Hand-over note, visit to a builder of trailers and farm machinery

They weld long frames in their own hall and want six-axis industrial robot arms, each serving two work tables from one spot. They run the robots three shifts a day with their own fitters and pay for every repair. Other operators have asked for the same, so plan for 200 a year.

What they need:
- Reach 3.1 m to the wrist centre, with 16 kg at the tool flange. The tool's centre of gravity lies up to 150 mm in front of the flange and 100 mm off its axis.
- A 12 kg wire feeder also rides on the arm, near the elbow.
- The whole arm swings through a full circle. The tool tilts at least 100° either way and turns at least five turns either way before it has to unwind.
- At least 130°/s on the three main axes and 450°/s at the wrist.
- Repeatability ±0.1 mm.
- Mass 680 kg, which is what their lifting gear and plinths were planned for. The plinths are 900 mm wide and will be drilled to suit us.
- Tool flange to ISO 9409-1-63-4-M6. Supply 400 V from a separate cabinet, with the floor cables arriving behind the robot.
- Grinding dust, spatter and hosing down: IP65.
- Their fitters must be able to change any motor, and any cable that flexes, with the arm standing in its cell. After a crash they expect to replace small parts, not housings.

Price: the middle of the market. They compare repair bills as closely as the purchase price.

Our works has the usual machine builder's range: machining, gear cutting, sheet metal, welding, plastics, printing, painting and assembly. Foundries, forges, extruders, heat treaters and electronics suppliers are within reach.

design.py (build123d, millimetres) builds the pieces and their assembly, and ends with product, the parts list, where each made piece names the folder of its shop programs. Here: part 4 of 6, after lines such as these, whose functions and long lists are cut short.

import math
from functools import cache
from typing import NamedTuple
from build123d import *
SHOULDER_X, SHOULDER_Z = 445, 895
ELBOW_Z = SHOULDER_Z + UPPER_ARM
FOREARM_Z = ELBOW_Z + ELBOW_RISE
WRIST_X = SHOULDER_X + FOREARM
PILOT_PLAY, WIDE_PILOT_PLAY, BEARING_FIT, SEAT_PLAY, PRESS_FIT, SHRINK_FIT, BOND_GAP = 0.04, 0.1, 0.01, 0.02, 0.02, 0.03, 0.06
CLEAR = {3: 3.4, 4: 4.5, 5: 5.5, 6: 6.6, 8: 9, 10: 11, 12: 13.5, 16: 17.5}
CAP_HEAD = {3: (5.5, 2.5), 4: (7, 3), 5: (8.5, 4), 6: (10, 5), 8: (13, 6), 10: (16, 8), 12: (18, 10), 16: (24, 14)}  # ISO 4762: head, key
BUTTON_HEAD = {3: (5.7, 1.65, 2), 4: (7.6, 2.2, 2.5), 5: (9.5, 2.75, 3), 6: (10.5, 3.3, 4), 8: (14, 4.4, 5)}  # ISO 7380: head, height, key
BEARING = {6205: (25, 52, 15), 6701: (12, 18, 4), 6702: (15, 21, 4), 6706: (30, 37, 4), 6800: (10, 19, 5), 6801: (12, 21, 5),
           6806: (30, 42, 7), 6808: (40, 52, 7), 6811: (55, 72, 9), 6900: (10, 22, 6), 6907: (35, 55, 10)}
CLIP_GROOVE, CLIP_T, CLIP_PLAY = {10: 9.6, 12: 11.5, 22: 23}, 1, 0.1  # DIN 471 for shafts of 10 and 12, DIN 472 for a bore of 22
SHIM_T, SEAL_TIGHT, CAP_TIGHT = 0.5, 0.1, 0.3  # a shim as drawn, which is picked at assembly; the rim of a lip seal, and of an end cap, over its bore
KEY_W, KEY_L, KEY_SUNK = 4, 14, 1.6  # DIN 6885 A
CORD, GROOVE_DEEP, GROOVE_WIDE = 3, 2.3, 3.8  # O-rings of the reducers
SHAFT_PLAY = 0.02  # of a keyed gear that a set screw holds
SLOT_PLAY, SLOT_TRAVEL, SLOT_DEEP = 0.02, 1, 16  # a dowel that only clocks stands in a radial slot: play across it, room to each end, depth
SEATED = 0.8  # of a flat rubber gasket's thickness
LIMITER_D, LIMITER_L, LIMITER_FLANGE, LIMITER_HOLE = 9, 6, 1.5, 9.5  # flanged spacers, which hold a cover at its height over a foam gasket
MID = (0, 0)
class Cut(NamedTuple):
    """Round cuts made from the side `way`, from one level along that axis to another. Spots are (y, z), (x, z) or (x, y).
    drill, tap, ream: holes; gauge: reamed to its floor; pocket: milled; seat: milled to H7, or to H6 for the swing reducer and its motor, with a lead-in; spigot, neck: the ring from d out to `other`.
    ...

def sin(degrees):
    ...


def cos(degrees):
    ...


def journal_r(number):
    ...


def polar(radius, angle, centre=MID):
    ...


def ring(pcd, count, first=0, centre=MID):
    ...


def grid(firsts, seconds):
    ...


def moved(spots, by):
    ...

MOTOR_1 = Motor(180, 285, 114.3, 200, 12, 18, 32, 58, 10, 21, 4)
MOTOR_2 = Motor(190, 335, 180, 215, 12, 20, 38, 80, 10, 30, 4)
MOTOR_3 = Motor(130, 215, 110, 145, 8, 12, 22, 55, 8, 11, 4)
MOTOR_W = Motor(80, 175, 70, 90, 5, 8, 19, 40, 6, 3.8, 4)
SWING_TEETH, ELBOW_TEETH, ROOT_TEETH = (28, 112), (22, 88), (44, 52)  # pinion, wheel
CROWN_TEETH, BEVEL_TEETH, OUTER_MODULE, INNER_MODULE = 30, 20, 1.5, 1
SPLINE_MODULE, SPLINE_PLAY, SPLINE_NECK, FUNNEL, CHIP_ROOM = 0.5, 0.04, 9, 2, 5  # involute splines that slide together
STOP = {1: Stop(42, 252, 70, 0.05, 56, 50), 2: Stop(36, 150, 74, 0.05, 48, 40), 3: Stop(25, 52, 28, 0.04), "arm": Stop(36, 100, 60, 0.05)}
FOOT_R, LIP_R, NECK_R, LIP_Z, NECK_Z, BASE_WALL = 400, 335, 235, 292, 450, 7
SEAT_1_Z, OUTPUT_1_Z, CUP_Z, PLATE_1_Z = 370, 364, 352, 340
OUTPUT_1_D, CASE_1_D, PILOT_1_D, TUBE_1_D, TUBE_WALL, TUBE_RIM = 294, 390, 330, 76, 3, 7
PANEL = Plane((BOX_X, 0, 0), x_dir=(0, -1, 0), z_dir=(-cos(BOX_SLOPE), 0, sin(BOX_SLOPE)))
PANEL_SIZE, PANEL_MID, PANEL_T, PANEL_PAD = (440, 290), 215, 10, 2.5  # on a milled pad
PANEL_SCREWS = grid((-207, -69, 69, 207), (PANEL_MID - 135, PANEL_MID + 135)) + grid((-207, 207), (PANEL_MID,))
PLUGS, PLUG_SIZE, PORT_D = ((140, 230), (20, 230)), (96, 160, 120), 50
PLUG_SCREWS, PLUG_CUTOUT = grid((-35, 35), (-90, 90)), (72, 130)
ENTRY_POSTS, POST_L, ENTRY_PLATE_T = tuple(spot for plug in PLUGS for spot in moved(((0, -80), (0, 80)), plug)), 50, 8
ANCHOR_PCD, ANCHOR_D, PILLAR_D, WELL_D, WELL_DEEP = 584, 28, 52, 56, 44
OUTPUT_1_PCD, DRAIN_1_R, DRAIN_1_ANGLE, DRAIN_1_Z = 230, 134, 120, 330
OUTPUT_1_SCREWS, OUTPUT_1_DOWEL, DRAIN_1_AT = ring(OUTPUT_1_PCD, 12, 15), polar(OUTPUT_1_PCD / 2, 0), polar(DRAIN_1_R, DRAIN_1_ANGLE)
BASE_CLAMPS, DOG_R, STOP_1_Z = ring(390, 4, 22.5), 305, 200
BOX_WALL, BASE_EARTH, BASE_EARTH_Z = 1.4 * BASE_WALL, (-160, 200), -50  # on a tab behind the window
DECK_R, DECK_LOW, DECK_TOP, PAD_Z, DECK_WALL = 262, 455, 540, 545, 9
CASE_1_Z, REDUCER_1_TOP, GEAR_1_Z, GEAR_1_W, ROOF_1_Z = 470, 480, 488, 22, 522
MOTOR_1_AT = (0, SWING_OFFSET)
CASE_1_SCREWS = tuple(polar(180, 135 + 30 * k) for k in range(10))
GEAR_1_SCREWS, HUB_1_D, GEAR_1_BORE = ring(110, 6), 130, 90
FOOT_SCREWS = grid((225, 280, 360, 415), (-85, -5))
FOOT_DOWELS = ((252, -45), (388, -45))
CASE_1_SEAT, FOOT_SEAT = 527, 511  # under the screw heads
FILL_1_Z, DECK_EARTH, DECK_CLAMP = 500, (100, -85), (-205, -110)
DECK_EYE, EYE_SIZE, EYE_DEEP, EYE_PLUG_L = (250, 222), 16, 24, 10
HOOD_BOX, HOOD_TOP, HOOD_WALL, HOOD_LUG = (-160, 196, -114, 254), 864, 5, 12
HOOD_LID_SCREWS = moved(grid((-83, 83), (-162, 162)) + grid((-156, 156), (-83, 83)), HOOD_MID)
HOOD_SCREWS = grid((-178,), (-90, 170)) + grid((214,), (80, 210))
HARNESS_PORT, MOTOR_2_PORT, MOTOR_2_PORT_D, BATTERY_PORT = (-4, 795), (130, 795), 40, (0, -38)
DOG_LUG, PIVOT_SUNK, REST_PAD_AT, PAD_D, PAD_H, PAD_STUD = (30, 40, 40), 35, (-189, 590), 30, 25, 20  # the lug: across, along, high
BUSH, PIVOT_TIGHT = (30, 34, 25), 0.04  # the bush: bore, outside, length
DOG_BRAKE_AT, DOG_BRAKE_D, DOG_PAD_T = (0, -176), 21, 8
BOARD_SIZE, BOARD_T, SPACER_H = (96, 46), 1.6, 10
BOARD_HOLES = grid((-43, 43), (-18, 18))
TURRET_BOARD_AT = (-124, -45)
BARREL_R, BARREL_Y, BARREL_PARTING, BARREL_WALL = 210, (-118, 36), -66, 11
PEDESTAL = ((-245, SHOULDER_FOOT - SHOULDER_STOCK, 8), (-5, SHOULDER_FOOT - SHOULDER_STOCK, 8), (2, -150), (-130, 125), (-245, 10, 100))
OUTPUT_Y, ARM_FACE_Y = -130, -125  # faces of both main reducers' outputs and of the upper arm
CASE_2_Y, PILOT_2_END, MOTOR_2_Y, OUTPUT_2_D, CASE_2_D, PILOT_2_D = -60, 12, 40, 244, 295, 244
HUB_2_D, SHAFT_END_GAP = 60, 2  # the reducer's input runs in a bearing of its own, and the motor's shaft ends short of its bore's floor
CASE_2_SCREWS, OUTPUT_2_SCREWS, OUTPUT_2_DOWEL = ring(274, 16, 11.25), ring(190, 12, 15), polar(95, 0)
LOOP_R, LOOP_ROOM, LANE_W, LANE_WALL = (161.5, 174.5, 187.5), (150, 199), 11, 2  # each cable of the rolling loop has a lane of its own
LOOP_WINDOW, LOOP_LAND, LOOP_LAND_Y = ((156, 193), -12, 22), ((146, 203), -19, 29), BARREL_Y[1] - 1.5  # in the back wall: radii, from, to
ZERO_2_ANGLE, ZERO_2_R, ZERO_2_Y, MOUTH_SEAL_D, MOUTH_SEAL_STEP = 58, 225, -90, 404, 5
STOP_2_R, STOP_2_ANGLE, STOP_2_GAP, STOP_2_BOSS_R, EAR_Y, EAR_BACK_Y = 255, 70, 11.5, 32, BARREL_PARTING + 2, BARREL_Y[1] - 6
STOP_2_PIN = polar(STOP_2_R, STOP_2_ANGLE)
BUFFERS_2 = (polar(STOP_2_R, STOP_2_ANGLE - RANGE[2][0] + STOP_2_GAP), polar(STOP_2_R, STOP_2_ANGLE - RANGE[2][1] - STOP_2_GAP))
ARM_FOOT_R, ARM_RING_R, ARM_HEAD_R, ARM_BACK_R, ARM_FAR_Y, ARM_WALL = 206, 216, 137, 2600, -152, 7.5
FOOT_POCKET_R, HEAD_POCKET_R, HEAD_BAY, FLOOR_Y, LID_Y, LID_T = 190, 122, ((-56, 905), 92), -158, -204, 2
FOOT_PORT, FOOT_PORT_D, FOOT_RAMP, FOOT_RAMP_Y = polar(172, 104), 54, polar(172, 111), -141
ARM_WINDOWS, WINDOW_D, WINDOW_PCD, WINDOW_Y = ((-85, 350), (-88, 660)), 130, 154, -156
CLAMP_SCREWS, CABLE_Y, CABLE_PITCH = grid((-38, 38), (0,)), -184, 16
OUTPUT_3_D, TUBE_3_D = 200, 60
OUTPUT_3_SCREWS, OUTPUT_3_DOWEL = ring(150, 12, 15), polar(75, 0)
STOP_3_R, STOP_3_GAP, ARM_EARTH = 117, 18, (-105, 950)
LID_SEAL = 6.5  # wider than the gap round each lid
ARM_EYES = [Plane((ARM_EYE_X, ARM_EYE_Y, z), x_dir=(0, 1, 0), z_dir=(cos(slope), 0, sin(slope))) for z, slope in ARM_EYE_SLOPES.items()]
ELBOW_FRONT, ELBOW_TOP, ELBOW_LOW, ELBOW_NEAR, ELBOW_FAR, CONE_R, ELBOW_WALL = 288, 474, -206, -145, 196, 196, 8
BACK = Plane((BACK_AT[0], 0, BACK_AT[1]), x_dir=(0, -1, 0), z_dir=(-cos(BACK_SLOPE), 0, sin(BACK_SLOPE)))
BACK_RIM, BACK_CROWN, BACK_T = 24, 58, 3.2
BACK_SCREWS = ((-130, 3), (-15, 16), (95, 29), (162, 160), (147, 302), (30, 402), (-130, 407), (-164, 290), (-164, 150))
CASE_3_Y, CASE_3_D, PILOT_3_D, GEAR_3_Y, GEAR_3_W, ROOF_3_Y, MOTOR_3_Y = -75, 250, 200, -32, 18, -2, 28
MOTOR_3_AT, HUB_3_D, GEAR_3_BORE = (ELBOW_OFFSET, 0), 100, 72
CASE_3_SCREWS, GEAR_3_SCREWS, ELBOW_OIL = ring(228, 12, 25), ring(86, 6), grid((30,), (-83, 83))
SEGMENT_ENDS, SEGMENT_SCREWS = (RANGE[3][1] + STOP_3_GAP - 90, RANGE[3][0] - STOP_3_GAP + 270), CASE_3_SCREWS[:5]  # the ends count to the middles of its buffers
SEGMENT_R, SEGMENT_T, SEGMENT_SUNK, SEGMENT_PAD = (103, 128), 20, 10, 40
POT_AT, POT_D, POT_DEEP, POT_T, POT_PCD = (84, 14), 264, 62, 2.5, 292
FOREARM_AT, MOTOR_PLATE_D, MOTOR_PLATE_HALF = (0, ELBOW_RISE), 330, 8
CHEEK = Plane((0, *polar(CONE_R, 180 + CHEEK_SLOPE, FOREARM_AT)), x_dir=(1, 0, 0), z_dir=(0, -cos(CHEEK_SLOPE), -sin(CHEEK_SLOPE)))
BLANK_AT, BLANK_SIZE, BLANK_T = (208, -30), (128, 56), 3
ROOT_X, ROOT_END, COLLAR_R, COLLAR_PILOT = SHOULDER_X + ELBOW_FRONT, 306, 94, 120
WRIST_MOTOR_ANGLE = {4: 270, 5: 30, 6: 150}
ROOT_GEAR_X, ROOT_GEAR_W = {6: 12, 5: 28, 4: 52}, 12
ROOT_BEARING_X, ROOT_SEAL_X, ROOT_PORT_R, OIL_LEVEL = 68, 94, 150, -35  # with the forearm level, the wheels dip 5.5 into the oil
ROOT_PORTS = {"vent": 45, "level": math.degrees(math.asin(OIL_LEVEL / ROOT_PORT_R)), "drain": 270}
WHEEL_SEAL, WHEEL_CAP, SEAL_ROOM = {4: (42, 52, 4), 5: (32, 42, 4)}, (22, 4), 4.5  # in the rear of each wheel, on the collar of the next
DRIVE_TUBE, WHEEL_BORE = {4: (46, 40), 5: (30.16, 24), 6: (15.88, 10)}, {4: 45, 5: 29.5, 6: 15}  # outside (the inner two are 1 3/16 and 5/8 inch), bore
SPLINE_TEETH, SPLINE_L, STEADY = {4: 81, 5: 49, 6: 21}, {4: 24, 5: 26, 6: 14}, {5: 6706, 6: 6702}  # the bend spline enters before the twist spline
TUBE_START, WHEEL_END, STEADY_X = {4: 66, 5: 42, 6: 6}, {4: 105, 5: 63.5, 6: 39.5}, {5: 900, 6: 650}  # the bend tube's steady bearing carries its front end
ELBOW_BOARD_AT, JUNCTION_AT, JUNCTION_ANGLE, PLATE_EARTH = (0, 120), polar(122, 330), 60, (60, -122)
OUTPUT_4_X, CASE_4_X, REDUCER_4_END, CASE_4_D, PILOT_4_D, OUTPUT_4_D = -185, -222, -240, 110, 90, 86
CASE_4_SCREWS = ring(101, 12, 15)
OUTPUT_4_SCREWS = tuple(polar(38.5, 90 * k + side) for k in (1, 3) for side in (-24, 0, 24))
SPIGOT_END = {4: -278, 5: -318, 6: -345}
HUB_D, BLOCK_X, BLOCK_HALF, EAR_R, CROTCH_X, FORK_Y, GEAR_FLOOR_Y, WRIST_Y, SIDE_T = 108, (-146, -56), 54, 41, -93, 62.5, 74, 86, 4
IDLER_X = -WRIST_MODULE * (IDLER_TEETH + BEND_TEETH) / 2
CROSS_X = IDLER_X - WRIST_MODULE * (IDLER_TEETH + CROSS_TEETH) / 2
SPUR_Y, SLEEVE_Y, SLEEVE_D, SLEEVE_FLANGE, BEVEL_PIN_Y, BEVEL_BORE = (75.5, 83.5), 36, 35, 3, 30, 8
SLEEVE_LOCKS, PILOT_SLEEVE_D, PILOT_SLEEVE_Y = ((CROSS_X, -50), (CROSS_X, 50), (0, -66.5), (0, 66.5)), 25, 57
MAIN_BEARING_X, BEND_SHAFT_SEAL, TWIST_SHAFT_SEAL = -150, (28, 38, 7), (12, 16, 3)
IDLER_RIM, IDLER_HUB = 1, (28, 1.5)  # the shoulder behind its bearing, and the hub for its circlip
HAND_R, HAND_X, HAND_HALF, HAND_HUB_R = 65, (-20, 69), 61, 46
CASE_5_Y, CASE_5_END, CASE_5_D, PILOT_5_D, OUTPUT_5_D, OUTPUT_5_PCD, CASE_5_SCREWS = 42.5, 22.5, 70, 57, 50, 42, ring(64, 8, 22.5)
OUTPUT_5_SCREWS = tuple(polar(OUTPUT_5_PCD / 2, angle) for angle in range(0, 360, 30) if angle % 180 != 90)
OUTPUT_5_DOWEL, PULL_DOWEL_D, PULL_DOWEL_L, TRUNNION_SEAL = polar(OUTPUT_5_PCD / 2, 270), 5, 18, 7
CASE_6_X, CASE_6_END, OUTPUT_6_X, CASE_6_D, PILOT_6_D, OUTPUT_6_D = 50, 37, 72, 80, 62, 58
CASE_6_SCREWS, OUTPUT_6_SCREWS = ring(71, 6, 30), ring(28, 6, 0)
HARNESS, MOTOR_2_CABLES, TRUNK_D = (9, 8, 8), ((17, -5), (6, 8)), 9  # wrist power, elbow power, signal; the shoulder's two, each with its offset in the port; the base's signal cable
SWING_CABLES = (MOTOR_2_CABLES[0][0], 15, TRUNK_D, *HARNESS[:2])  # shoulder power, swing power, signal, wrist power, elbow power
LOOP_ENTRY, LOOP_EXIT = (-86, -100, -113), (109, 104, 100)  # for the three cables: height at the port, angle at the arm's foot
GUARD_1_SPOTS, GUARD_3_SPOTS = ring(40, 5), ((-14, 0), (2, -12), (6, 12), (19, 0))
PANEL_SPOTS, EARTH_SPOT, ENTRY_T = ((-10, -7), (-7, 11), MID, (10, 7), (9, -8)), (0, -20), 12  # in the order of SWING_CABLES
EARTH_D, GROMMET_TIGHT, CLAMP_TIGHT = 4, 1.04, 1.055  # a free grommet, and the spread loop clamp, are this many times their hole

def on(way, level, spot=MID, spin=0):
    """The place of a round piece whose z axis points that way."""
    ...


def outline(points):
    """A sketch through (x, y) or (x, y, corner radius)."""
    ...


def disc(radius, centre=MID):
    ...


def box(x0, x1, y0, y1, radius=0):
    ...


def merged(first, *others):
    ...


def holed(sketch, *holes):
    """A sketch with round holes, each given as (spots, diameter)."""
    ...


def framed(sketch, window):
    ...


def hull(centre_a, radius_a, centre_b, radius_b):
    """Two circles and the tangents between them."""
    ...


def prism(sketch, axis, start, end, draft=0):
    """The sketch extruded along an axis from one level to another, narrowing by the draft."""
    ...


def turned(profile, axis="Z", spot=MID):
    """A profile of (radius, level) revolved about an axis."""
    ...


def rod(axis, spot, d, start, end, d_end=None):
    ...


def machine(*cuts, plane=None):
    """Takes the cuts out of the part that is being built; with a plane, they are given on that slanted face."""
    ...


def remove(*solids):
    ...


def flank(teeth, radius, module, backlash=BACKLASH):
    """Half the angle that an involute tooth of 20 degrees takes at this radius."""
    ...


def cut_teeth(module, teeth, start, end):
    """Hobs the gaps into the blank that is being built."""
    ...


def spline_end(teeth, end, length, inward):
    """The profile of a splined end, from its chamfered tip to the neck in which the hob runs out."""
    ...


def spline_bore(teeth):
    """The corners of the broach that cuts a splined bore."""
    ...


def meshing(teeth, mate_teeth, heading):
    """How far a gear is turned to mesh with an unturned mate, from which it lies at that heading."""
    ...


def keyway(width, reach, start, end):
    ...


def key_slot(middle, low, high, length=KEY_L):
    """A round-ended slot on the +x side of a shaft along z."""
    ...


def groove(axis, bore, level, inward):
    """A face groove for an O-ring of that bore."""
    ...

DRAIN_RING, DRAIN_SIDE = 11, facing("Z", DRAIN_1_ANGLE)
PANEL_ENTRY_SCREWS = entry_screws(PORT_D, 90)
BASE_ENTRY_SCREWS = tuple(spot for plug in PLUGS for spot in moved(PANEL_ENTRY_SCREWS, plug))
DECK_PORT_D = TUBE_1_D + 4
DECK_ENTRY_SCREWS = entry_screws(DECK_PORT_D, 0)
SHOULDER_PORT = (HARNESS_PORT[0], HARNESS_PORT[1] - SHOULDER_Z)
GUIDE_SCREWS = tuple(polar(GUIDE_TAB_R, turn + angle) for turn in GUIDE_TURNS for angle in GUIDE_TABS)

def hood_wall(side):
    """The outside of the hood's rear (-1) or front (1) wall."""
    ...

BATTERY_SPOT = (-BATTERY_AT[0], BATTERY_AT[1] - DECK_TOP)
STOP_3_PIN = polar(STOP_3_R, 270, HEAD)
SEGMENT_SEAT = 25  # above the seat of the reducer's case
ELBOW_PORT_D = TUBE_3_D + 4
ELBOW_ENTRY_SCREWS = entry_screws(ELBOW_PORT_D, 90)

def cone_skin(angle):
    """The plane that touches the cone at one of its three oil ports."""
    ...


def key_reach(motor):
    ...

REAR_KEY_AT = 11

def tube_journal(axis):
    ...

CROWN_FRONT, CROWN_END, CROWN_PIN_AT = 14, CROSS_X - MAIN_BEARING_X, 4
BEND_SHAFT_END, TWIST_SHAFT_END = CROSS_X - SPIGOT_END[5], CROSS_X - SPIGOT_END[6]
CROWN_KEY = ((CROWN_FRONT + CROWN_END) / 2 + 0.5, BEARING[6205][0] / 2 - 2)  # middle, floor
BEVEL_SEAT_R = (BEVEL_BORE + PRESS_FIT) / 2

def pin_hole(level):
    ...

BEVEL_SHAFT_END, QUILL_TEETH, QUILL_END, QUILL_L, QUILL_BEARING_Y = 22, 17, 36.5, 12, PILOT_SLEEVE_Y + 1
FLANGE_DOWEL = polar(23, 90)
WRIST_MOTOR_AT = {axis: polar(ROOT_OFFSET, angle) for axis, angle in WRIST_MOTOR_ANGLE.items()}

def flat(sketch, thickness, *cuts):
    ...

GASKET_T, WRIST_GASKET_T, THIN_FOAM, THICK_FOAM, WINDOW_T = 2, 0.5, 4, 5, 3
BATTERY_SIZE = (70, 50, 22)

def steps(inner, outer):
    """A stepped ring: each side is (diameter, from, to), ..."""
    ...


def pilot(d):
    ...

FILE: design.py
def unit(profile, cuts=(), seal=None):
    with BuildPart() as part:
        add(turned(profile))
        machine(*cuts)
        if seal:
            remove(groove("Z", *seal))
    return part.part


SWING_OUT, SWING_GEAR, SHOULDER_OUT, ELBOW_OUT, ELBOW_GEAR = OUTPUT_1_Z - CASE_1_Z, GEAR_1_Z - CASE_1_Z, CASE_2_Y - OUTPUT_Y, CASE_3_Y - OUTPUT_Y, CASE_3_Y - GEAR_3_Y
ROLL_OUT, ROLL_END, ROLL_SPIGOT, BEND_OUT, TWIST_OUT = OUTPUT_4_X - CASE_4_X, REDUCER_4_END - CASE_4_X, SPIGOT_END[4] - CASE_4_X, FORK_Y - CASE_5_Y, OUTPUT_6_X - CASE_6_X
BEND_END, TWIST_END = CASE_5_END - CASE_5_Y, CASE_6_END - CASE_6_X
O_RING, GUARD_RING = {1: PILOT_1_D + 4, 2: PILOT_2_D + 2, 3: PILOT_3_D + 2}, {1: TUBE_1_D + 4, 3: TUBE_3_D + 4}
CASE_FLANGE = {1: 35, 2: 35, 3: 14.5, 4: 12, 5: 10, 6: 8}  # under the heads of the case screws
REDUCER_CUTS = {
    "Swing case": (Cut("tap", "+Z", CASE_1_SCREWS, 12, 0, -26),),
    "Swing output": (Cut("drill", "+Z", OUTPUT_1_SCREWS, 20, 10, -4), Cut("drill", "+Z", OUTPUT_1_SCREWS, CLEAR[12], -4, SWING_OUT), Cut("ream", "-Z", (OUTPUT_1_DOWEL,), 12, SWING_OUT, SWING_OUT + 16),
                     Cut("drill", "+Z", (DRAIN_1_AT,), 8, 10, SWING_OUT)),
    "Swing input": (Cut("tap", "+Z", GEAR_1_SCREWS, 8, SWING_GEAR, SWING_GEAR - 16),),
    "Shoulder case": (Cut("drill", "+Z", CASE_2_SCREWS, CLEAR[12], CASE_FLANGE[2], 0), Cut("tap", "+Z", GUIDE_SCREWS, 5, CASE_FLANGE[2], CASE_FLANGE[2] - 10)),
    "Shoulder output": (Cut("tap", "+Z", OUTPUT_2_SCREWS, 16, SHOULDER_OUT, SHOULDER_OUT - 28), Cut("ream", "+Z", (OUTPUT_2_DOWEL,), 12, SHOULDER_OUT, SHOULDER_OUT - 16)),
    "Elbow case": (Cut("drill", "+Z", CASE_3_SCREWS, 17, SEGMENT_SEAT, CASE_FLANGE[3]), Cut("drill", "+Z", CASE_3_SCREWS, CLEAR[10], CASE_FLANGE[3], 0)),
    "Elbow output": (Cut("tap", "+Z", OUTPUT_3_SCREWS, 12, ELBOW_OUT, ELBOW_OUT - 22), Cut("ream", "+Z", (OUTPUT_3_DOWEL,), 12, ELBOW_OUT, ELBOW_OUT - 16)),
    "Elbow input": (Cut("tap", "-Z", GEAR_3_SCREWS, 6, ELBOW_GEAR, ELBOW_GEAR + 14),),
    "Roll case": (Cut("drill", "+Z", CASE_4_SCREWS, CLEAR[4], CASE_FLANGE[4], 0),),
    "Roll output": (Cut("tap", "+Z", OUTPUT_4_SCREWS, 5, ROLL_OUT, ROLL_OUT - 11.5),),
    "Bend case": (Cut("drill", "+Z", CASE_5_SCREWS, CLEAR[3], CASE_FLANGE[5], 0),),
    "Bend output": (Cut("tap", "+Z", OUTPUT_5_SCREWS, 4, BEND_OUT, BEND_OUT - 11), Cut("ream", "+Z", ((OUTPUT_5_DOWEL[0], -OUTPUT_5_DOWEL[1]),), PULL_DOWEL_D, BEND_OUT, BEND_OUT - 7)),
    "Twist case": (Cut("drill", "+Z", CASE_6_SCREWS, CLEAR[4], CASE_FLANGE[6], 0),),
    "Twist output": (Cut("tap", "+Z", OUTPUT_6_SCREWS, 5, TWIST_OUT, TWIST_OUT - 11), Cut("ream", "+Z", (FLANGE_DOWEL,), 5, TWIST_OUT, TWIST_OUT - 5)),
}


def make_swing_case():
    return unit(steps([(OUTPUT_1_D + 2, -85, 10)], [(350, -85, -CASE_FLANGE[1]), (CASE_1_D, -CASE_FLANGE[1], 0), (PILOT_1_D - PILOT_PLAY, 0, 10)]), REDUCER_CUTS["Swing case"], (O_RING[1], 0, -1))


def make_swing_output():
    return unit(steps([(TUBE_1_D + 2, SWING_OUT, -91), (HUB_1_D + 20.2, -91, -70.9), (HUB_1_D + 0.2, -70.9, 10)], [(pilot(OUTPUT_1_D), SWING_OUT, -86), (OUTPUT_1_D + 1.8, -86, 10)]), REDUCER_CUTS["Swing output"],
                (GUARD_RING[1], SWING_OUT, 1))


def make_swing_input():
    return unit(steps([(TUBE_1_D + 6, -90.9, SWING_GEAR + 6)], [(HUB_1_D + 20, -90.9, -71), (HUB_1_D, -71, SWING_GEAR), (pilot(GEAR_1_BORE), SWING_GEAR, SWING_GEAR + 6)]), REDUCER_CUTS["Swing input"])


def make_shoulder_case():
    return unit(steps([(220, -66, 55)], [(pilot(PILOT_2_D), -66, 0), (CASE_2_D, 0, CASE_FLANGE[2]), (252, CASE_FLANGE[2], 55)]), REDUCER_CUTS["Shoulder case"], (O_RING[2], 0, 1))


def make_shoulder_output():
    return unit(steps([(HUB_2_D + 0.2, -60, -10.1), (HUB_2_D + 20.2, -10.1, 10.1), (0, 10.1, SHOULDER_OUT)], [(219.8, -60, 55.5), (pilot(OUTPUT_2_D), 55.5, SHOULDER_OUT)]), REDUCER_CUTS["Shoulder output"])


def make_shoulder_input():
    floor = CASE_2_Y - MOTOR_2_Y + MOTOR_2.reach + SHAFT_END_GAP
    with BuildPart() as part:
        add(turned(steps([(MOTOR_2.shaft + 0.04, -80, floor), (0, floor, 10)], [(HUB_2_D, -80, -10), (HUB_2_D + 20, -10, 10)])))
        remove(keyway(MOTOR_2.key, key_reach(MOTOR_2) + 0.2, -80, floor))
    return part.part


def make_elbow_case():
    return unit(steps([(184, -35, 44)], [(pilot(PILOT_3_D), -35, 0), (CASE_3_D, 0, SEGMENT_SEAT), (204, SEGMENT_SEAT, 44)]), REDUCER_CUTS["Elbow case"], (O_RING[3], 0, 1))


def make_elbow_output():
    return unit(steps([(HUB_3_D + 0.2, -35, 19.9), (HUB_3_D + 16.2, 19.9, 40), (TUBE_3_D + 2, 40, ELBOW_OUT)], [(183.8, -35, 44.5), (pilot(OUTPUT_3_D), 44.5, ELBOW_OUT)]), REDUCER_CUTS["Elbow output"],
                (GUARD_RING[3], ELBOW_OUT, -1))


def make_elbow_input():
    return unit(steps([(TUBE_3_D + 4, ELBOW_GEAR - 6, 39.9)], [(pilot(GEAR_3_BORE), ELBOW_GEAR - 6, ELBOW_GEAR), (HUB_3_D, ELBOW_GEAR, 20), (HUB_3_D + 16, 20, 39.9)]), REDUCER_CUTS["Elbow input"])


def make_roll_case():
    return unit(steps([(72, ROLL_END, 22)], [(pilot(PILOT_4_D), ROLL_END, 0), (CASE_4_D, 0, CASE_FLANGE[4]), (92, CASE_FLANGE[4], 22)]), REDUCER_CUTS["Roll case"])


def make_roll_output():
    return unit(steps([(38.2, ROLL_END, -0.1), (56.2, -0.1, 10.1), (38.2, 10.1, ROLL_OUT - 3), (BEND_SHAFT_SEAL[1], ROLL_OUT - 3, ROLL_OUT + 5)],
                      [(71.8, ROLL_END, 22.5), (OUTPUT_4_D, 22.5, ROLL_OUT), (pilot(BEARING[6205][1]), ROLL_OUT, ROLL_OUT + 5)]), REDUCER_CUTS["Roll output"])


def make_roll_input():
    spline = spline_end(SPLINE_TEETH[4], ROLL_SPIGOT, SPLINE_L[4], 1)
    with BuildPart() as part:
        add(turned([*spline, *steps([(30, ROLL_SPIGOT, 30)], [(38, spline[-1][1], 0), (56, 0, 10), (38, 10, 30)])]))
        cut_teeth(SPLINE_MODULE, SPLINE_TEETH[4], ROLL_SPIGOT, ROLL_SPIGOT + SPLINE_L[4])
    return part.part


def make_bend_case():
    return unit(steps([(20.2, BEND_END, -6), (OUTPUT_5_D + 0.2, -6, 18)], [(pilot(PILOT_5_D), BEND_END, 0), (CASE_5_D, 0, CASE_FLANGE[5]), (PILOT_5_D, CASE_FLANGE[5], 18)]), REDUCER_CUTS["Bend case"])


def make_bend_output():
    centring = Cut("seat", "+Z", (MID,), PILOT_SLEEVE_D, BEND_OUT, PILOT_SLEEVE_Y - 0.5 - CASE_5_Y)
    return unit(steps([(26.2, -5.9, 0.1), (20.2, 0.1, BEND_OUT)], [(OUTPUT_5_D, -5.9, BEND_OUT)]), (centring, *REDUCER_CUTS["Bend output"]))


def make_bend_input():
    floor, mouth, end = QUILL_END - 2 - CASE_5_Y, QUILL_END + QUILL_L + 1 - CASE_5_Y, PILOT_SLEEVE_Y - 2 - CASE_5_Y
    with BuildPart() as part:
        add(turned([(0, BEND_END + 1), (10, BEND_END + 1), (10, -5.9), (13, -5.9), (13, 0), (10, 0), (10, end), (6, end), (6, mouth), (3, mouth - FUNNEL), (0, mouth - FUNNEL)]))
        remove(prism(outline(spline_bore(QUILL_TEETH)), "Z", floor, end))
    return part.part


def make_twist_case():
    return unit(steps([(12.2, TWIST_END, 0), (50, 0, 14)], [(pilot(PILOT_6_D), TWIST_END, 0), (CASE_6_D, 0, CASE_FLANGE[6]), (62, CASE_FLANGE[6], 14)]), REDUCER_CUTS["Twist case"])


def make_twist_output():
    return unit(steps([(0, 0.1, TWIST_OUT)], [(49.8, 0.1, 14.5), (pilot(OUTPUT_6_D), 14.5, TWIST_OUT)]), REDUCER_CUTS["Twist output"])


def make_twist_input():
    with BuildPart() as part:
        add(turned(steps([(0, BEVEL_SHAFT_END - CASE_6_X, 0)], [(2 * BEVEL_SEAT_R, BEVEL_SHAFT_END - CASE_6_X, SLEEVE_Y - CASE_6_X), (12, SLEEVE_Y - CASE_6_X, 0)])))
        remove(pin_hole(BEVEL_PIN_Y - CASE_6_X))
    return part.part


# ---------------------------------------------------------------- bought: stock bevel gears (z from the apex)
def bevel(module, teeth, mate, face, hub, phase=0):
    """hub: the rest of the profile, from behind the teeth round through the bore."""
    cone = math.degrees(math.atan2(teeth, mate))
    length, virtual = module * teeth / 2 / sin(cone), teeth / cos(cone)
    heel = lambda h: (length * sin(cone) + h * module * cos(cone), length * cos(cone) - h * module * sin(cone))
    toe = lambda h: tuple(v * (1 - face / length) for v in heel(h))
    sides = [(h, (180 / virtual - flank(virtual, module * (virtual / 2 + h), module) + 4 / virtual) / cos(cone)) for h in (-1.25, -0.6, 0, 0.55, 1.15)]
    rays = [Vector(*polar(heel(h)[0], side * turn), heel(h)[1]) for side in (1, -1) for h, turn in sides[::side]]
    middle = Vector(sin(cone), 0, cos(cone))
    gap = Solid.make_loft([Wire.make_polygon([ray * (reach / ray.dot(middle)) for ray in rays]) for reach in (length - face - 0.5, length + 0.5)], True)
    with BuildPart() as part:
        add(turned([toe(-1.8), toe(1), heel(1), heel(-1.8), *hub]))
        remove(*(gap.rotate(Axis.Z, (k + 0.5 + phase) * 360 / teeth) for k in range(teeth)))
    return part.part


def pinned_bevel(module, mate, face, back, front):
    bore = BEVEL_BORE / 2
    with BuildPart() as part:
        add(bevel(module, BEVEL_TEETH, mate, face, [(7.25, back), (7.25, SLEEVE_Y), (bore, SLEEVE_Y), (bore, front)]))
        remove(pin_hole(BEVEL_PIN_Y))
    return part.part


def make_outer_bevel():
    return pinned_bevel(OUTER_MODULE, CROWN_TEETH, 6, 25, 18.5)


def make_inner_bevel():
    return pinned_bevel(INNER_MODULE, CROWN_TEETH, 4.5, 17, 12)


def make_mitre_gear():
    return pinned_bevel(OUTER_MODULE, BEVEL_TEETH, 6, 18, 12)


CROWN_TAP = Cut("tap", "+Y", ((0, CROWN_END - 6),), 4, 16.5, 11)


def make_outer_crown():
    bore = journal_r(6205) + SHAFT_PLAY / 2
    with BuildPart() as part:
        add(bevel(OUTER_MODULE, CROWN_TEETH, BEVEL_TEETH, 6, [(16.5, 18), (16.5, CROWN_END - SHIM_T), (bore, CROWN_END - SHIM_T), (bore, CROWN_FRONT)], 0.5))
        remove(keyway(KEY_W, bore + 2.1, 0, CROWN_END))
        machine(CROWN_TAP)
    return part.part


def make_inner_crown():
    bore = BEVEL_BORE / 2
    with BuildPart() as part:
        add(bevel(INNER_MODULE, CROWN_TEETH, BEVEL_TEETH, 4.5, [(6.8, 12), (6.8, CROWN_FRONT - SHIM_T), (bore, CROWN_FRONT - SHIM_T), (bore, 0), (7, 0), (7, 8.6)], 0.5))
        remove(pin_hole(CROWN_PIN_AT))
    return part.part


# ---------------------------------------------------------------- bought: standard parts
def socket_screw(profile, key, top, deep):
    with BuildPart() as part:
        add(turned(profile))
        remove(prism(outline(ring(key / cos(30), 6)), "Z", top, top - deep))
    return part.part


def shank(size, length):
    lead = min(0.6, 0.12 * size)
    return [(0, -length), (size / 2 - lead, -length), (size / 2, lead - length), (size / 2, 0)]


@cache
def make_cap_screw(size, length):
    head, key = CAP_HEAD[size]
    return socket_screw([*shank(size, length), (head / 2, 0), (head / 2, 0.9 * size), (head / 2 - 0.1 * size, size), (0, size)], key, size, 0.55 * size)


@cache
def make_button_screw(size, length):
    head, high, key = BUTTON_HEAD[size]
    return socket_screw([*shank(size, length), (head / 2, 0), (head / 2, 0.15 * high), (0.36 * head, 0.75 * high, size / 2), (0.7 * key, high), (0, high)], key, high, 0.6 * high)


@cache
def make_set_screw(size, length):
    return socket_screw([*shank(size, length), (0, 0)], size / 2, 0, 0.5 * size)


@cache
def make_dowel(d, length):
    lead = d / 10
    return unit([(0, 0), (d / 2 - lead, 0), (d / 2, lead), (d / 2, length - lead), (d / 2 - lead, length), (0, length)])


DIAMOND_HEAD, DIAMOND_LAND, DIAMOND_WAIST = 4, 1.5, 3.8  # the head's length, the width of each land, and across its relieved sides


def make_diamond_pin(d, length):
    """Its round shank is pressed in. Its head clocks a piece by two lands, on +x and -x, and leaves the distance from the pilot free."""
    r, land, waist = d / 2, DIAMOND_LAND / 2, DIAMOND_WAIST / 2
    head = disc(r - SLOT_PLAY / 2) & outline([(r, -land), (r, land), (0, waist), (-r, land), (-r, -land), (0, -waist)])
    with BuildPart() as part:
        add(make_dowel(d + BEARING_FIT, length))  # m6
        remove(prism(framed(disc(d), head), "Z", length - DIAMOND_HEAD, length))
    return part.part


PULL_TAP = Cut("tap", "+Z", (MID,), 3, PULL_DOWEL_L, PULL_DOWEL_L - 6)


def make_pull_dowel():
    """Its tapped end lies flush with the floor of the gear room, where a screw draws it out."""
    with BuildPart() as part:
        add(make_dowel(PULL_DOWEL_D + BEARING_FIT, PULL_DOWEL_L))  # m6
        machine(PULL_TAP)
    return part.part


LISTED = (6800, 6801, 6900)


def raceway(number, gap):
    """Where the two rings part; the row of balls is drawn as a bead on the inner one."""
    bore, outside, width = BEARING[number]
    land, bead = (bore + 0.32 * (outside - bore)) / 2, 0.22 * (outside - bore)
    if number in LISTED:
        return [(land + 6 * gap, 0), (land + 6 * gap, width)]
    return [(land + gap, 0), (land + gap, 0.25 * width - gap), (land + bead + gap, 0.3 * width - gap), (land + bead + gap, 0.7 * width + gap), (land + gap, 0.75 * width + gap), (land + gap, width)]


def ring_seat(r, width, edge):
    return [(r + edge, width), (r, width - abs(edge)), (r, abs(edge)), (r + edge, 0)]


@cache
def make_inner_ring(number):
    bore, _, width = BEARING[number]
    return unit([*ring_seat(bore / 2, width, 0.3), *raceway(number, 0)])


@cache
def make_outer_ring(number):
    _, outside, width = BEARING[number]
    return unit([*ring_seat(outside / 2, width, -0.3), *raceway(number, 0.05)])


def make_lip_seal(bore, outside, width):
    r, rim, t = bore / 2, (outside + SEAL_TIGHT) / 2, min(1.5, 0.15 * (outside - bore))
    return unit([(r + t, 0), (rim, 0), (rim, width), (rim - t, width), (rim - t, t), (r + 2 * t, t), (r + 1.6 * t, width - 0.6 * t), (r - 0.2 * t, width - 1.5 * t)])


def make_wheel_cap():
    """Keeps the oil out of the twist tube."""
    d, deep = WHEEL_CAP
    return unit(steps([(0, 0, 1.5), (d - 3, 1.5, deep)], [(d + CAP_TIGHT, 0, deep)]))


VENT_STUD = 8


def make_breather():
    return unit([(1.5, -VENT_STUD), *shank(8, VENT_STUD)[1:], (6, 0), (6, 5, 1.5), (0, 5), (0, 3), (1.5, 3)])


def make_steady_ring(axis):
    """Its two lips snap over a steady bearing, which it holds in the drawn bore of the next tube."""
    (_, outside, width), r = BEARING[STEADY[axis]], DRIVE_TUBE[axis - 1][1] / 2 + 0.2
    seat, lip = outside / 2 - 0.05, outside / 2 - 0.5
    return unit([(lip, -1), (r - 1, -1), (r, 0.5), (r, width - 0.5), (r - 1, width + 1), (lip, width + 1), (lip, width), (seat, width), (seat, 0), (lip, 0)])


def make_mouth_seal():
    """Stretched onto the arm's foot; its lip runs on the barrel's mouth."""
    r, reach = MOUTH_SEAL_D / 2 - 0.3, BARREL_Y[0] - ARM_FACE_Y + MOUTH_SEAL_STEP + 0.5
    return unit([(r, 0), (r + 6, 0), (r + 6, 4), (r + 2.5, 6.5), (r + 6.5, reach - 0.8), (r + 5.5, reach), (r, 6.5)])


def make_lid_seal(edge):
    with BuildPart() as part:
        extrude(framed(edge(LID_SEAL), edge(-3)), LID_T + 5, dir=(0, 0, 1))
        extrude(edge(), LID_T, dir=(0, 0, 1), mode=Mode.SUBTRACT)
    return part.part


def make_anchor_cap():
    return unit(steps([(WELL_D - 3, -8, -1.5), (0, -1.5, 0)], [(WELL_D + 0.4, -8, 0)]))


def grommet(hole, passing, length, flange=False, tight=GROMMET_TIGHT):
    """Closes a port, and grips the cables in it, each given as (diameter, spot)."""
    body = [(hole * tight, -length, 0), *[(hole + 8, 0, 2.5)] * flange]
    return unit(steps([(0, -length, body[-1][2])], body), [Cut("drill", "+Z", (spot,), d, 3, -length - 1) for d, spot in passing])


HOOD_SPOTS = [(0, z - SHOULDER_PORT[1]) for z in LOOP_ENTRY]


def make_harness_grommet():
    """Reaches from the hood's wall into the shoulder housing."""
    return grommet(PORT_D, zip(HARNESS, HOOD_SPOTS), 30)


def make_motor_grommet():
    return grommet(MOTOR_2_PORT_D, [(d, (aside, -aside)) for d, aside in MOTOR_2_CABLES], 7, flange=True)


def make_loop_clamp():
    """Its screws spread it in the arm's port, where it grips the moving end of the loop; they aren't drawn"""
    return grommet(FOOT_PORT_D, zip(HARNESS, moved(map(polar, LOOP_R, LOOP_EXIT), (-FOOT_PORT[0], -FOOT_PORT[1]))), 12, tight=CLAMP_TIGHT)


def cable_entry(port_d, screws, passing):
    """Seals a port, and takes the pull and twist of the cables in it."""
    with BuildPart() as part:
        extrude(merged(*(hull(MID, port_d / 2 + 8, spot, 9) for spot in screws)), ENTRY_T, dir=(0, 0, 1))
        machine(Cut("drill", "+Z", screws, CLEAR[6], ENTRY_T, 0), *(Cut("drill", "+Z", (spot,), d, ENTRY_T, 0) for d, spot in passing))
    return part.part


def make_power_entry():
    return cable_entry(PORT_D, PANEL_ENTRY_SCREWS, [*(cable for cable in zip(SWING_CABLES, PANEL_SPOTS) if cable[1] != MID), (EARTH_D, EARTH_SPOT)])


def make_signal_entry():
    return cable_entry(PORT_D, PANEL_ENTRY_SCREWS, [(TRUNK_D, MID)])


def make_hood_entry():
    """Grips the fixed end of the shoulder's loop."""
    return cable_entry(PORT_D, PANEL_ENTRY_SCREWS, zip(HARNESS, HOOD_SPOTS))


def make_deck_entry():
    return cable_entry(DECK_PORT_D, DECK_ENTRY_SCREWS, zip(SWING_CABLES, GUARD_1_SPOTS))


def make_elbow_entry():
    return cable_entry(ELBOW_PORT_D, ELBOW_ENTRY_SCREWS, zip((*HARNESS, EARTH_D), GUARD_3_SPOTS))


def make_limiter():
    return unit(steps([(6.4, 0, LIMITER_L + LIMITER_FLANGE)], [(LIMITER_D, 0, LIMITER_L), (16, LIMITER_L, LIMITER_L + LIMITER_FLANGE)]))


SHIMS = {"Shim": (37, BEARING[6806][1] - 0.2, "the drive tubes' end float"), "Sleeve shim": (SLEEVE_D + 0.2, SLEEVE_D + 6, "a bevel gear"),
         "Outer crown shim": (25.1, 32, "a bevel gear"), "Inner crown shim": (12.1, 13.8, "a bevel gear and its shaft's end float")}  # bore, outside, what it sets


def make_shim(name):
    bore, outside, _ = SHIMS[name]
    return unit(steps([(bore, 0, SHIM_T)], [(outside, 0, SHIM_T)]))


LUG_T, LUG_BARREL, LUG_H = 1.5, (11.5, 0), 13


def make_earth_lug():
    with BuildPart() as part:
        extrude(holed(hull(MID, 6, LUG_BARREL, 3), ((MID,), 6.4)), LUG_T)
        add(rod("Z", LUG_BARREL, 5.5, 0, LUG_H))
    return part.part


SOCKET_STUD, SOCKET_H = 8, 14


def make_battery_socket():
    """With the battery's plug on it."""
    return unit([*shank(8, SOCKET_STUD), (6, 0), (6, 3), (5, 3), (5, SOCKET_H), (0, SOCKET_H)])


def make_bush():
    bore, outside, length = BUSH
    return unit(steps([(bore + 0.06, 0, length)], [(outside, 0, length)]))


def make_o_ring(bore, cord=CORD):
    with BuildPart() as part:
        Torus((bore + cord) / 2, cord / 2)
    return part.part


def make_key():
    with BuildPart() as part:
        add(key_slot(0, 0, KEY_W))
    return part.part


def make_circlip(d):
    groove_d = CLIP_GROOVE[d]
    bore, outside = (groove_d, groove_d + 2.5) if groove_d < d else (groove_d - 4, groove_d)
    with BuildPart() as part:
        add(turned(steps([(bore, 0, CLIP_T)], [(outside, 0, CLIP_T)])))
        remove(keyway(2 if groove_d < d else 6, d, 0, CLIP_T))
    return part.part


def make_buffer(axis):
    """Stretched onto its stop pin; level 0 is the pin's sunk end."""
    stop = STOP[axis]
    low, high = stop.length - stop.sleeve_length - 1, stop.length - 1
    return unit(steps([(stop.d - 0.5, low, high)], [(stop.sleeve, low, high)]))


def make_rest_pad():
    return unit([*shank(8, PAD_STUD), (PAD_D / 2, 0), (PAD_D / 2, PAD_H, 1), (0, PAD_H)])


def make_dog_pad():
    r = DOG_BRAKE_D / 2 - 0.1
    return unit([(0, 0), (r, 0), (r, DOG_PAD_T - 0.5), (r - 0.5, DOG_PAD_T), (0, DOG_PAD_T)])


SPACERS = {3: (5.5, SPACER_H, 6), 6: (10, POST_L, 8)}  # across flats, length, stud


def spacer_tap(size):
    return Cut("tap", "+Z", (MID,), size, SPACERS[size][1], SPACERS[size][1] - 2 * size)


def make_spacer(size):
    flats, length, stud_length = SPACERS[size]
    with BuildPart() as part:
        extrude(outline(ring(flats / cos(30), 6)), length)
        add(turned([*shank(size, stud_length), (0, 0)]))
        machine(spacer_tap(size))
    return part.part


PLUG_GLAND = Plane((0, -38, 128), x_dir=(1, 0, 0), z_dir=(0, -sin(58), cos(58)))
GLAND_L = 72

def make_base_connector():
    """Bulkhead housing, with the hood of the floor cable latched on."""
    w, h, deep = PLUG_SIZE
    with BuildPart() as part:
        extrude(box(-w / 2, w / 2, -h / 2 - 20, h / 2 + 20, 8), 6)
        extrude(box(2 - w / 2, w / 2 - 2, 2 - h / 2, h / 2 - 2, 10), 34)
        hood = outline([(-h / 2, 34), (h / 2, 34), (h / 2, deep, 14), (-8, deep + 52, 20), (-h / 2, deep - 8, 14)])
        add(prism(hood, "X", -w / 2, w / 2))
        add([prism(box(y - 7, y + 7, 14, 58, 6), "X", -w / 2 - 5, w / 2 + 5) for y in (-48, 48)])
        add(turned([(0, 0), (33, 0), (33, GLAND_L - 20), (26, GLAND_L), (0, GLAND_L)]).moved(PLUG_GLAND.location))
        machine(Cut("drill", "+Z", PLUG_SCREWS, CLEAR[6], 6, 0))
    return part.part


JUNCTION_SIZE = (60, 34, 30)


def make_junction_block():
    w, h, deep = JUNCTION_SIZE
    with BuildPart() as part:
        extrude(box(-w / 2 - 13, w / 2 + 13, -h / 2, h / 2, 3), 4)
        extrude(box(-w / 2, w / 2, -h / 2, h / 2, 2), deep)
        machine(Cut("drill", "+Z", grid((-36, 36), (0,)), CLEAR[5], 4, 0))
    return part.part


CLAMP_TAPS = Cut("tap", "+Z", CLAMP_SCREWS, 6, 0, -16)


def make_harness_clamp():
    with BuildPart() as part:
        add(prism(box(-47, 47, -14, 14, 3), "Z", 0, CABLE_Y - WINDOW_Y - 13))
        remove(*(rod("Y", (CABLE_PITCH * (k - 1), CABLE_Y - WINDOW_Y), d, -15, 15) for k, d in enumerate(HARNESS)))
        machine(CLAMP_TAPS)
    return part.part


def make_battery():
    w, h, deep = BATTERY_SIZE
    return flat(box(-w / 2, w / 2, -h / 2, h / 2, 3), deep)


WARNING_SIZE = (70, 36, 0.5)


def make_warning_plate():
    w, h, thick = WARNING_SIZE
    return flat(box(-w / 2, w / 2, -h / 2, h / 2, 3), thick)


# ---------------------------------------------------------------- where the pieces lie
FLOOR, SHOULDER, ELBOW = Location(), Pos(SHOULDER_X, 0, SHOULDER_Z), Pos(SHOULDER_X, 0, ELBOW_Z)
ROOT, WRIST = Pos(ROOT_X, 0, FOREARM_Z), Pos(WRIST_X, 0, FOREARM_Z)
ON_PANEL = PANEL.location * Pos(0, 0, PANEL_PAD + PANEL_T)
ENTRY_PLATE_AT = ON_PANEL * Pos(0, 0, -PANEL_T - POST_L - ENTRY_PLATE_T)
ON_BACK, ON_CHEEK, ON_HOOD = ELBOW * BACK.location, ELBOW * CHEEK.location * Pos(*BLANK_AT), hood_wall(-1).location * Pos(*BATTERY_SPOT)
BOX_AT, BLANK_PLATE_AT, BATTERY_SOCKET = ON_HOOD * Pos(0, 0, SEATED * GASKET_T), ON_CHEEK * Pos(0, 0, SEATED * GASKET_T), ON_HOOD * Pos(*BATTERY_PORT)
ON_HOOD_TOP, ON_FAR = Pos(0, 0, HOOD_TOP), ELBOW * on("+Y", ELBOW_FAR, POT_AT)
HOOD_PORTS = on("+X", SHOULDER_X + PEDESTAL[0][0] + 14, HARNESS_PORT), hood_wall(1).location * Pos(MOTOR_2_PORT[0], MOTOR_2_PORT[1] - DECK_TOP)
BASE_ENTRY_AT = [ENTRY_PLATE_AT * Pos(*plug, -ENTRY_T) for plug in PLUGS]
LID_AT = SHOULDER * on("-Y", LID_Y), ELBOW * on("-Y", LID_Y)
REDUCER_AT = {1: on("+Z", CASE_1_Z), 2: SHOULDER * on("-Y", CASE_2_Y), 3: ELBOW * on("-Y", CASE_3_Y),
              4: WRIST * on("+X", CASE_4_X), 5: WRIST * on("+Y", CASE_5_Y), 6: WRIST * on("+X", CASE_6_X)}
MOTORS = {1: MOTOR_1, 2: MOTOR_2, 3: MOTOR_3, 4: MOTOR_W, 5: MOTOR_W, 6: MOTOR_W}
MOTOR_FACE = {1: on("+Z", PAD_Z, MOTOR_1_AT), 2: SHOULDER * on("+Y", MOTOR_2_Y), 3: ELBOW * on("+Y", MOTOR_3_Y, MOTOR_3_AT),
              **{axis: ROOT * on("-X", -MOTOR_PLATE_HALF, spot) for axis, spot in WRIST_MOTOR_AT.items()}}
STATOR_SPIN = {1: -90, 2: 180, 3: 180, **{axis: -angle for axis, angle in WRIST_MOTOR_ANGLE.items()}}
ROTOR_SPIN = {1: meshing(*SWING_TEETH, 90), 2: 0, 3: meshing(*ELBOW_TEETH, 0), **{axis: -meshing(*ROOT_TEETH, angle) for axis, angle in WRIST_MOTOR_ANGLE.items()}}
STATOR_AT, ROTOR_AT = ({axis: face * Rot(0, 0, spin[axis]) for axis, face in MOTOR_FACE.items()} for spin in (STATOR_SPIN, ROTOR_SPIN))
PINION_GAP = {1: PAD_Z - GEAR_1_Z + 2, 3: MOTOR_3_Y - GEAR_3_Y + 1, **{axis: MOTOR_PLATE_HALF + x + ROOT_GEAR_W + 1 for axis, x in ROOT_GEAR_X.items()}}
PINION_AT = {axis: ROTOR_AT[axis] * Pos(0, 0, -gap) for axis, gap in PINION_GAP.items()}
TUBE_AT = {axis: ROOT * on("+X", x) for axis, x in TUBE_START.items()}
CROWN_AT, MITRE_AT = WRIST * on("-X", CROSS_X), WRIST * on("+X", 0, spin=180 / BEVEL_TEETH)
CROSS_AT = [WRIST * on("+Y", 0, (CROSS_X, 0)), WRIST * on("-Y", 0, (CROSS_X, 0)), WRIST * on("-Y", 0)]  # bend cross shaft, twist cross shaft, twist gear
IDLER_AT = [WRIST * on(way, 0, (IDLER_X, 0)) for way in ("+Y", "-Y")]
CHEEK_AT = [WRIST * on("+Y", WRIST_Y), WRIST * on("-Y", -WRIST_Y)]
COVER_AT = [place * Pos(0, 0, SEATED * WRIST_GASKET_T) for place in CHEEK_AT]
WINDOW_AT = [SHOULDER * on("+Y", WINDOW_Y, spot) for spot in ARM_WINDOWS]
BOARD_AT = [on("+Z", DECK_TOP + SPACER_H, TURRET_BOARD_AT, 90), ROOT * on("-X", -MOTOR_PLATE_HALF - SPACER_H, ELBOW_BOARD_AT)]
JUNCTION = ROOT * on("-X", -MOTOR_PLATE_HALF, JUNCTION_AT, -JUNCTION_ANGLE)
POT = ELBOW * on("-Y", ELBOW_FAR + LIMITER_L - POT_T + POT_DEEP, POT_AT)
EARTH_AT = [PANEL.location * on("+Z", BASE_EARTH_Z, BASE_EARTH), on("+Z", DECK_TOP, DECK_EARTH), SHOULDER * on("-Y", FLOOR_Y, ARM_EARTH, -90), ROOT * on("-X", -MOTOR_PLATE_HALF, PLATE_EARTH)]
STOP_AT = {1: [on("+Z", STOP_1_Z - STOP[1].sunk, (0, DOG_R))],
           2: [SHOULDER * on("-Y", EAR_Y + STOP[2].sunk, spot) for spot in BUFFERS_2],
           "arm": [SHOULDER * on("+Y", ARM_FAR_Y - STOP["arm"].sunk, STOP_2_PIN)],
           3: [SHOULDER * on("+Y", ARM_FACE_Y - STOP[3].sunk, STOP_3_PIN)]}
SEGMENT_AT = REDUCER_AT[3] * Pos(0, 0, SEGMENT_SEAT)
SEGMENT_PAD_AT = [SEGMENT_AT * Rot(0, 0, angle) * Pos(sum(SEGMENT_R) / 2, 0) for angle in SEGMENT_ENDS]
WARNING_TURN = (LOOP_LAND[1] + LOOP_LAND[2]) / 2
WARNING_AT = [SHOULDER * on("+Y", LOOP_LAND_Y + WINDOW_T, polar(sum(LOOP_LAND[0]) / 2, WARNING_TURN), 90 - WARNING_TURN),
              ON_FAR * Pos(0, 0, LIMITER_L + POT_DEEP), ON_BACK * Pos(-5, 225, LIMITER_L + BACK_CROWN - 0.06 * BACK_T)]  # on the loop cover, the pot and the rear cover's crown
BEND_GEAR_AT, STEADY_AT = WRIST * on("+Y", 0), {axis: ROOT * on("+X", x) for axis, x in STEADY_X.items()}
ROOT_PORT_AT = {name: ROOT * cone_skin(angle).location for name, angle in ROOT_PORTS.items()}
GEARED = (1, 3, 4, 5, 6)  # the axes whose motors carry a pinion
EYE_AT = [on("+Z", DECK_TOP, DECK_EYE), *(SHOULDER * eye.location for eye in ARM_EYES)]
BEARING_AT = {
    6806: [ROOT * on("+X", MOTOR_PLATE_HALF - BEARING[6806][2]), ROOT * on("+X", ROOT_GEAR_X[5] + SEAL_ROOM)],
    6808: [ROOT * on("+X", ROOT_GEAR_X[4] + SEAL_ROOM)],
    6811: [ROOT * on("+X", ROOT_BEARING_X + k * BEARING[6811][2]) for k in (0, 1)],
    6702: [STEADY_AT[6]],
    6706: [STEADY_AT[5]],
    6205: [CROWN_AT * Pos(0, 0, CROWN_END + k * BEARING[6205][2]) for k in (0, 1)],
    6701: [CROWN_AT * Pos(0, 0, z) for z in (CROWN_FRONT, BEND_SHAFT_END - BEARING[6701][2])],
    6801: [place * Pos(0, 0, z) for place in CROSS_AT for z in (SLEEVE_Y, GEAR_FLOOR_Y - BEARING[6801][2])] + [BEND_GEAR_AT * Pos(0, 0, GEAR_FLOOR_Y - BEARING[6801][2])],
    6800: [BEND_GEAR_AT * Pos(0, 0, QUILL_BEARING_Y)],
    6900: [place * Pos(0, 0, SPUR_Y[0] + IDLER_RIM) for place in IDLER_AT],
    6907: [WRIST * on("+Y", TRUNNION_SEAL - HAND_HALF)]}
KEY_AT = [TUBE_AT[axis] * Pos(tube_journal(axis) - KEY_SUNK, 0, REAR_KEY_AT) for axis in (4, 5, 6)] + [CROWN_AT * Pos(CROWN_KEY[1], 0, CROWN_KEY[0])]


def each(frame, way, level, spots):
    return [frame * on(way, level, spot) for spot in spots]


def over(places, level, spots):
    """Spots on the xy plane of one piece or of several."""
    return [place * Pos(*spot, level) for place in ([places] if isinstance(places, Location) else places) for spot in spots]


def motor_screws(*axes):
    return over([STATOR_AT[axis] for axis in axes], MOTORS[axes[0]].flange, ring(MOTORS[axes[0]].pcd, 4, 45))


LIMITED = {"Hood lid screw": (ON_HOOD_TOP, HOOD_LID_SCREWS), "Pot screw": (ON_FAR, ring(POT_PCD, 6)), "Rear cover screw": (ON_BACK, BACK_SCREWS)}


def on_limiters(name):
    face, spots = LIMITED[name]
    return over(face, LIMITER_L + LIMITER_FLANGE, spots)


CAP, BUTTON, SET, DOWEL, HARD_DOWEL, SPRING_PIN = "ISO4762", "ISO7380", "ISO4026", "ISO2338", "hardened dowel pin ISO 8734", "coiled spring pin ISO 8750"
DIAMOND_PIN = "hardened diamond locating pin"
# Cap screws are class 12.9. Screws are set with thread locker; plugs, sleeves, the hood's foot and the machined joints
# without O-ring or gasket are set with sealant. These films are neither drawn nor listed as joins
# The gears at the forearm's root run in 1.9 litres of oil ISO VG 68, a third of their room: it is poured in at the breather's hole until it shows at the level plug.
# The other gear rooms run in semi-fluid gear grease NLGI 00, which is pressed in at one plug until it comes out clean at the other.
FASTENERS = {  # name: standard, size, length, body, places
    "Panel screw": (BUTTON, 6, 20, "base", over(ON_PANEL, 0, PANEL_SCREWS)),
    "Connector screw": (CAP, 6, 14, "base", over(over(ON_PANEL, 0, PLUGS), 6, PLUG_SCREWS)),
    "Post screw": (CAP, 6, 16, "base", each(ENTRY_PLATE_AT, "-Z", 0, ENTRY_POSTS)),
    "Base entry screw": (CAP, 6, 20, "base", each(ENTRY_PLATE_AT, "-Z", -ENTRY_T, BASE_ENTRY_SCREWS)),
    "Base plug": (SET, 10, 10, "base", each(FLOOR, "+Z", CUP_Z - 1, BASE_CLAMPS)),
    "Swing drain plug": (SET, 12, 12, "base", each(DRAIN_SIDE.location, "+Z", NECK_R + 0.5, [(0, DRAIN_1_Z)])),
    "Swing dowel": (DOWEL, 12, 30, "base", each(FLOOR, "-Z", OUTPUT_1_Z + 16, [OUTPUT_1_DOWEL])),
    "Swing output screw": (CAP, 12, 120, "base", over(REDUCER_AT[1], -4, OUTPUT_1_SCREWS)),
    "Swing wheel screw": (CAP, 8, 35, "swing input", each(FLOOR, "+Z", GEAR_1_Z + GEAR_1_W, GEAR_1_SCREWS)),
    "Swing case screw": (CAP, 12, 80, "turret", each(FLOOR, "+Z", CASE_1_SEAT, CASE_1_SCREWS)),
    "Foot dowel": (DOWEL, 16, 40, "turret", each(FLOOR, "+Z", PAD_Z - 20, FOOT_DOWELS)),
    "Foot screw": (CAP, 16, 60, "turret", each(FLOOR, "-Z", FOOT_SEAT, FOOT_SCREWS)),
    "Swing motor screw": (CAP, 12, 35, "turret", motor_screws(1)),
    "Deck plug": (SET, 12, 12, "turret", each(FLOOR, "-X", 2 - DECK_R, [(0, FILL_1_Z)])),
    "Deck entry screw": (CAP, 6, 20, "turret", each(FLOOR, "+Z", PAD_Z + ENTRY_T, DECK_ENTRY_SCREWS)),
    "Turret board screw": (CAP, 3, 6, "turret", over(BOARD_AT[0], BOARD_T, BOARD_HOLES)),
    "Hood screw": (CAP, 8, 30, "turret", each(FLOOR, "+Z", DECK_TOP + HOOD_LUG, HOOD_SCREWS)),
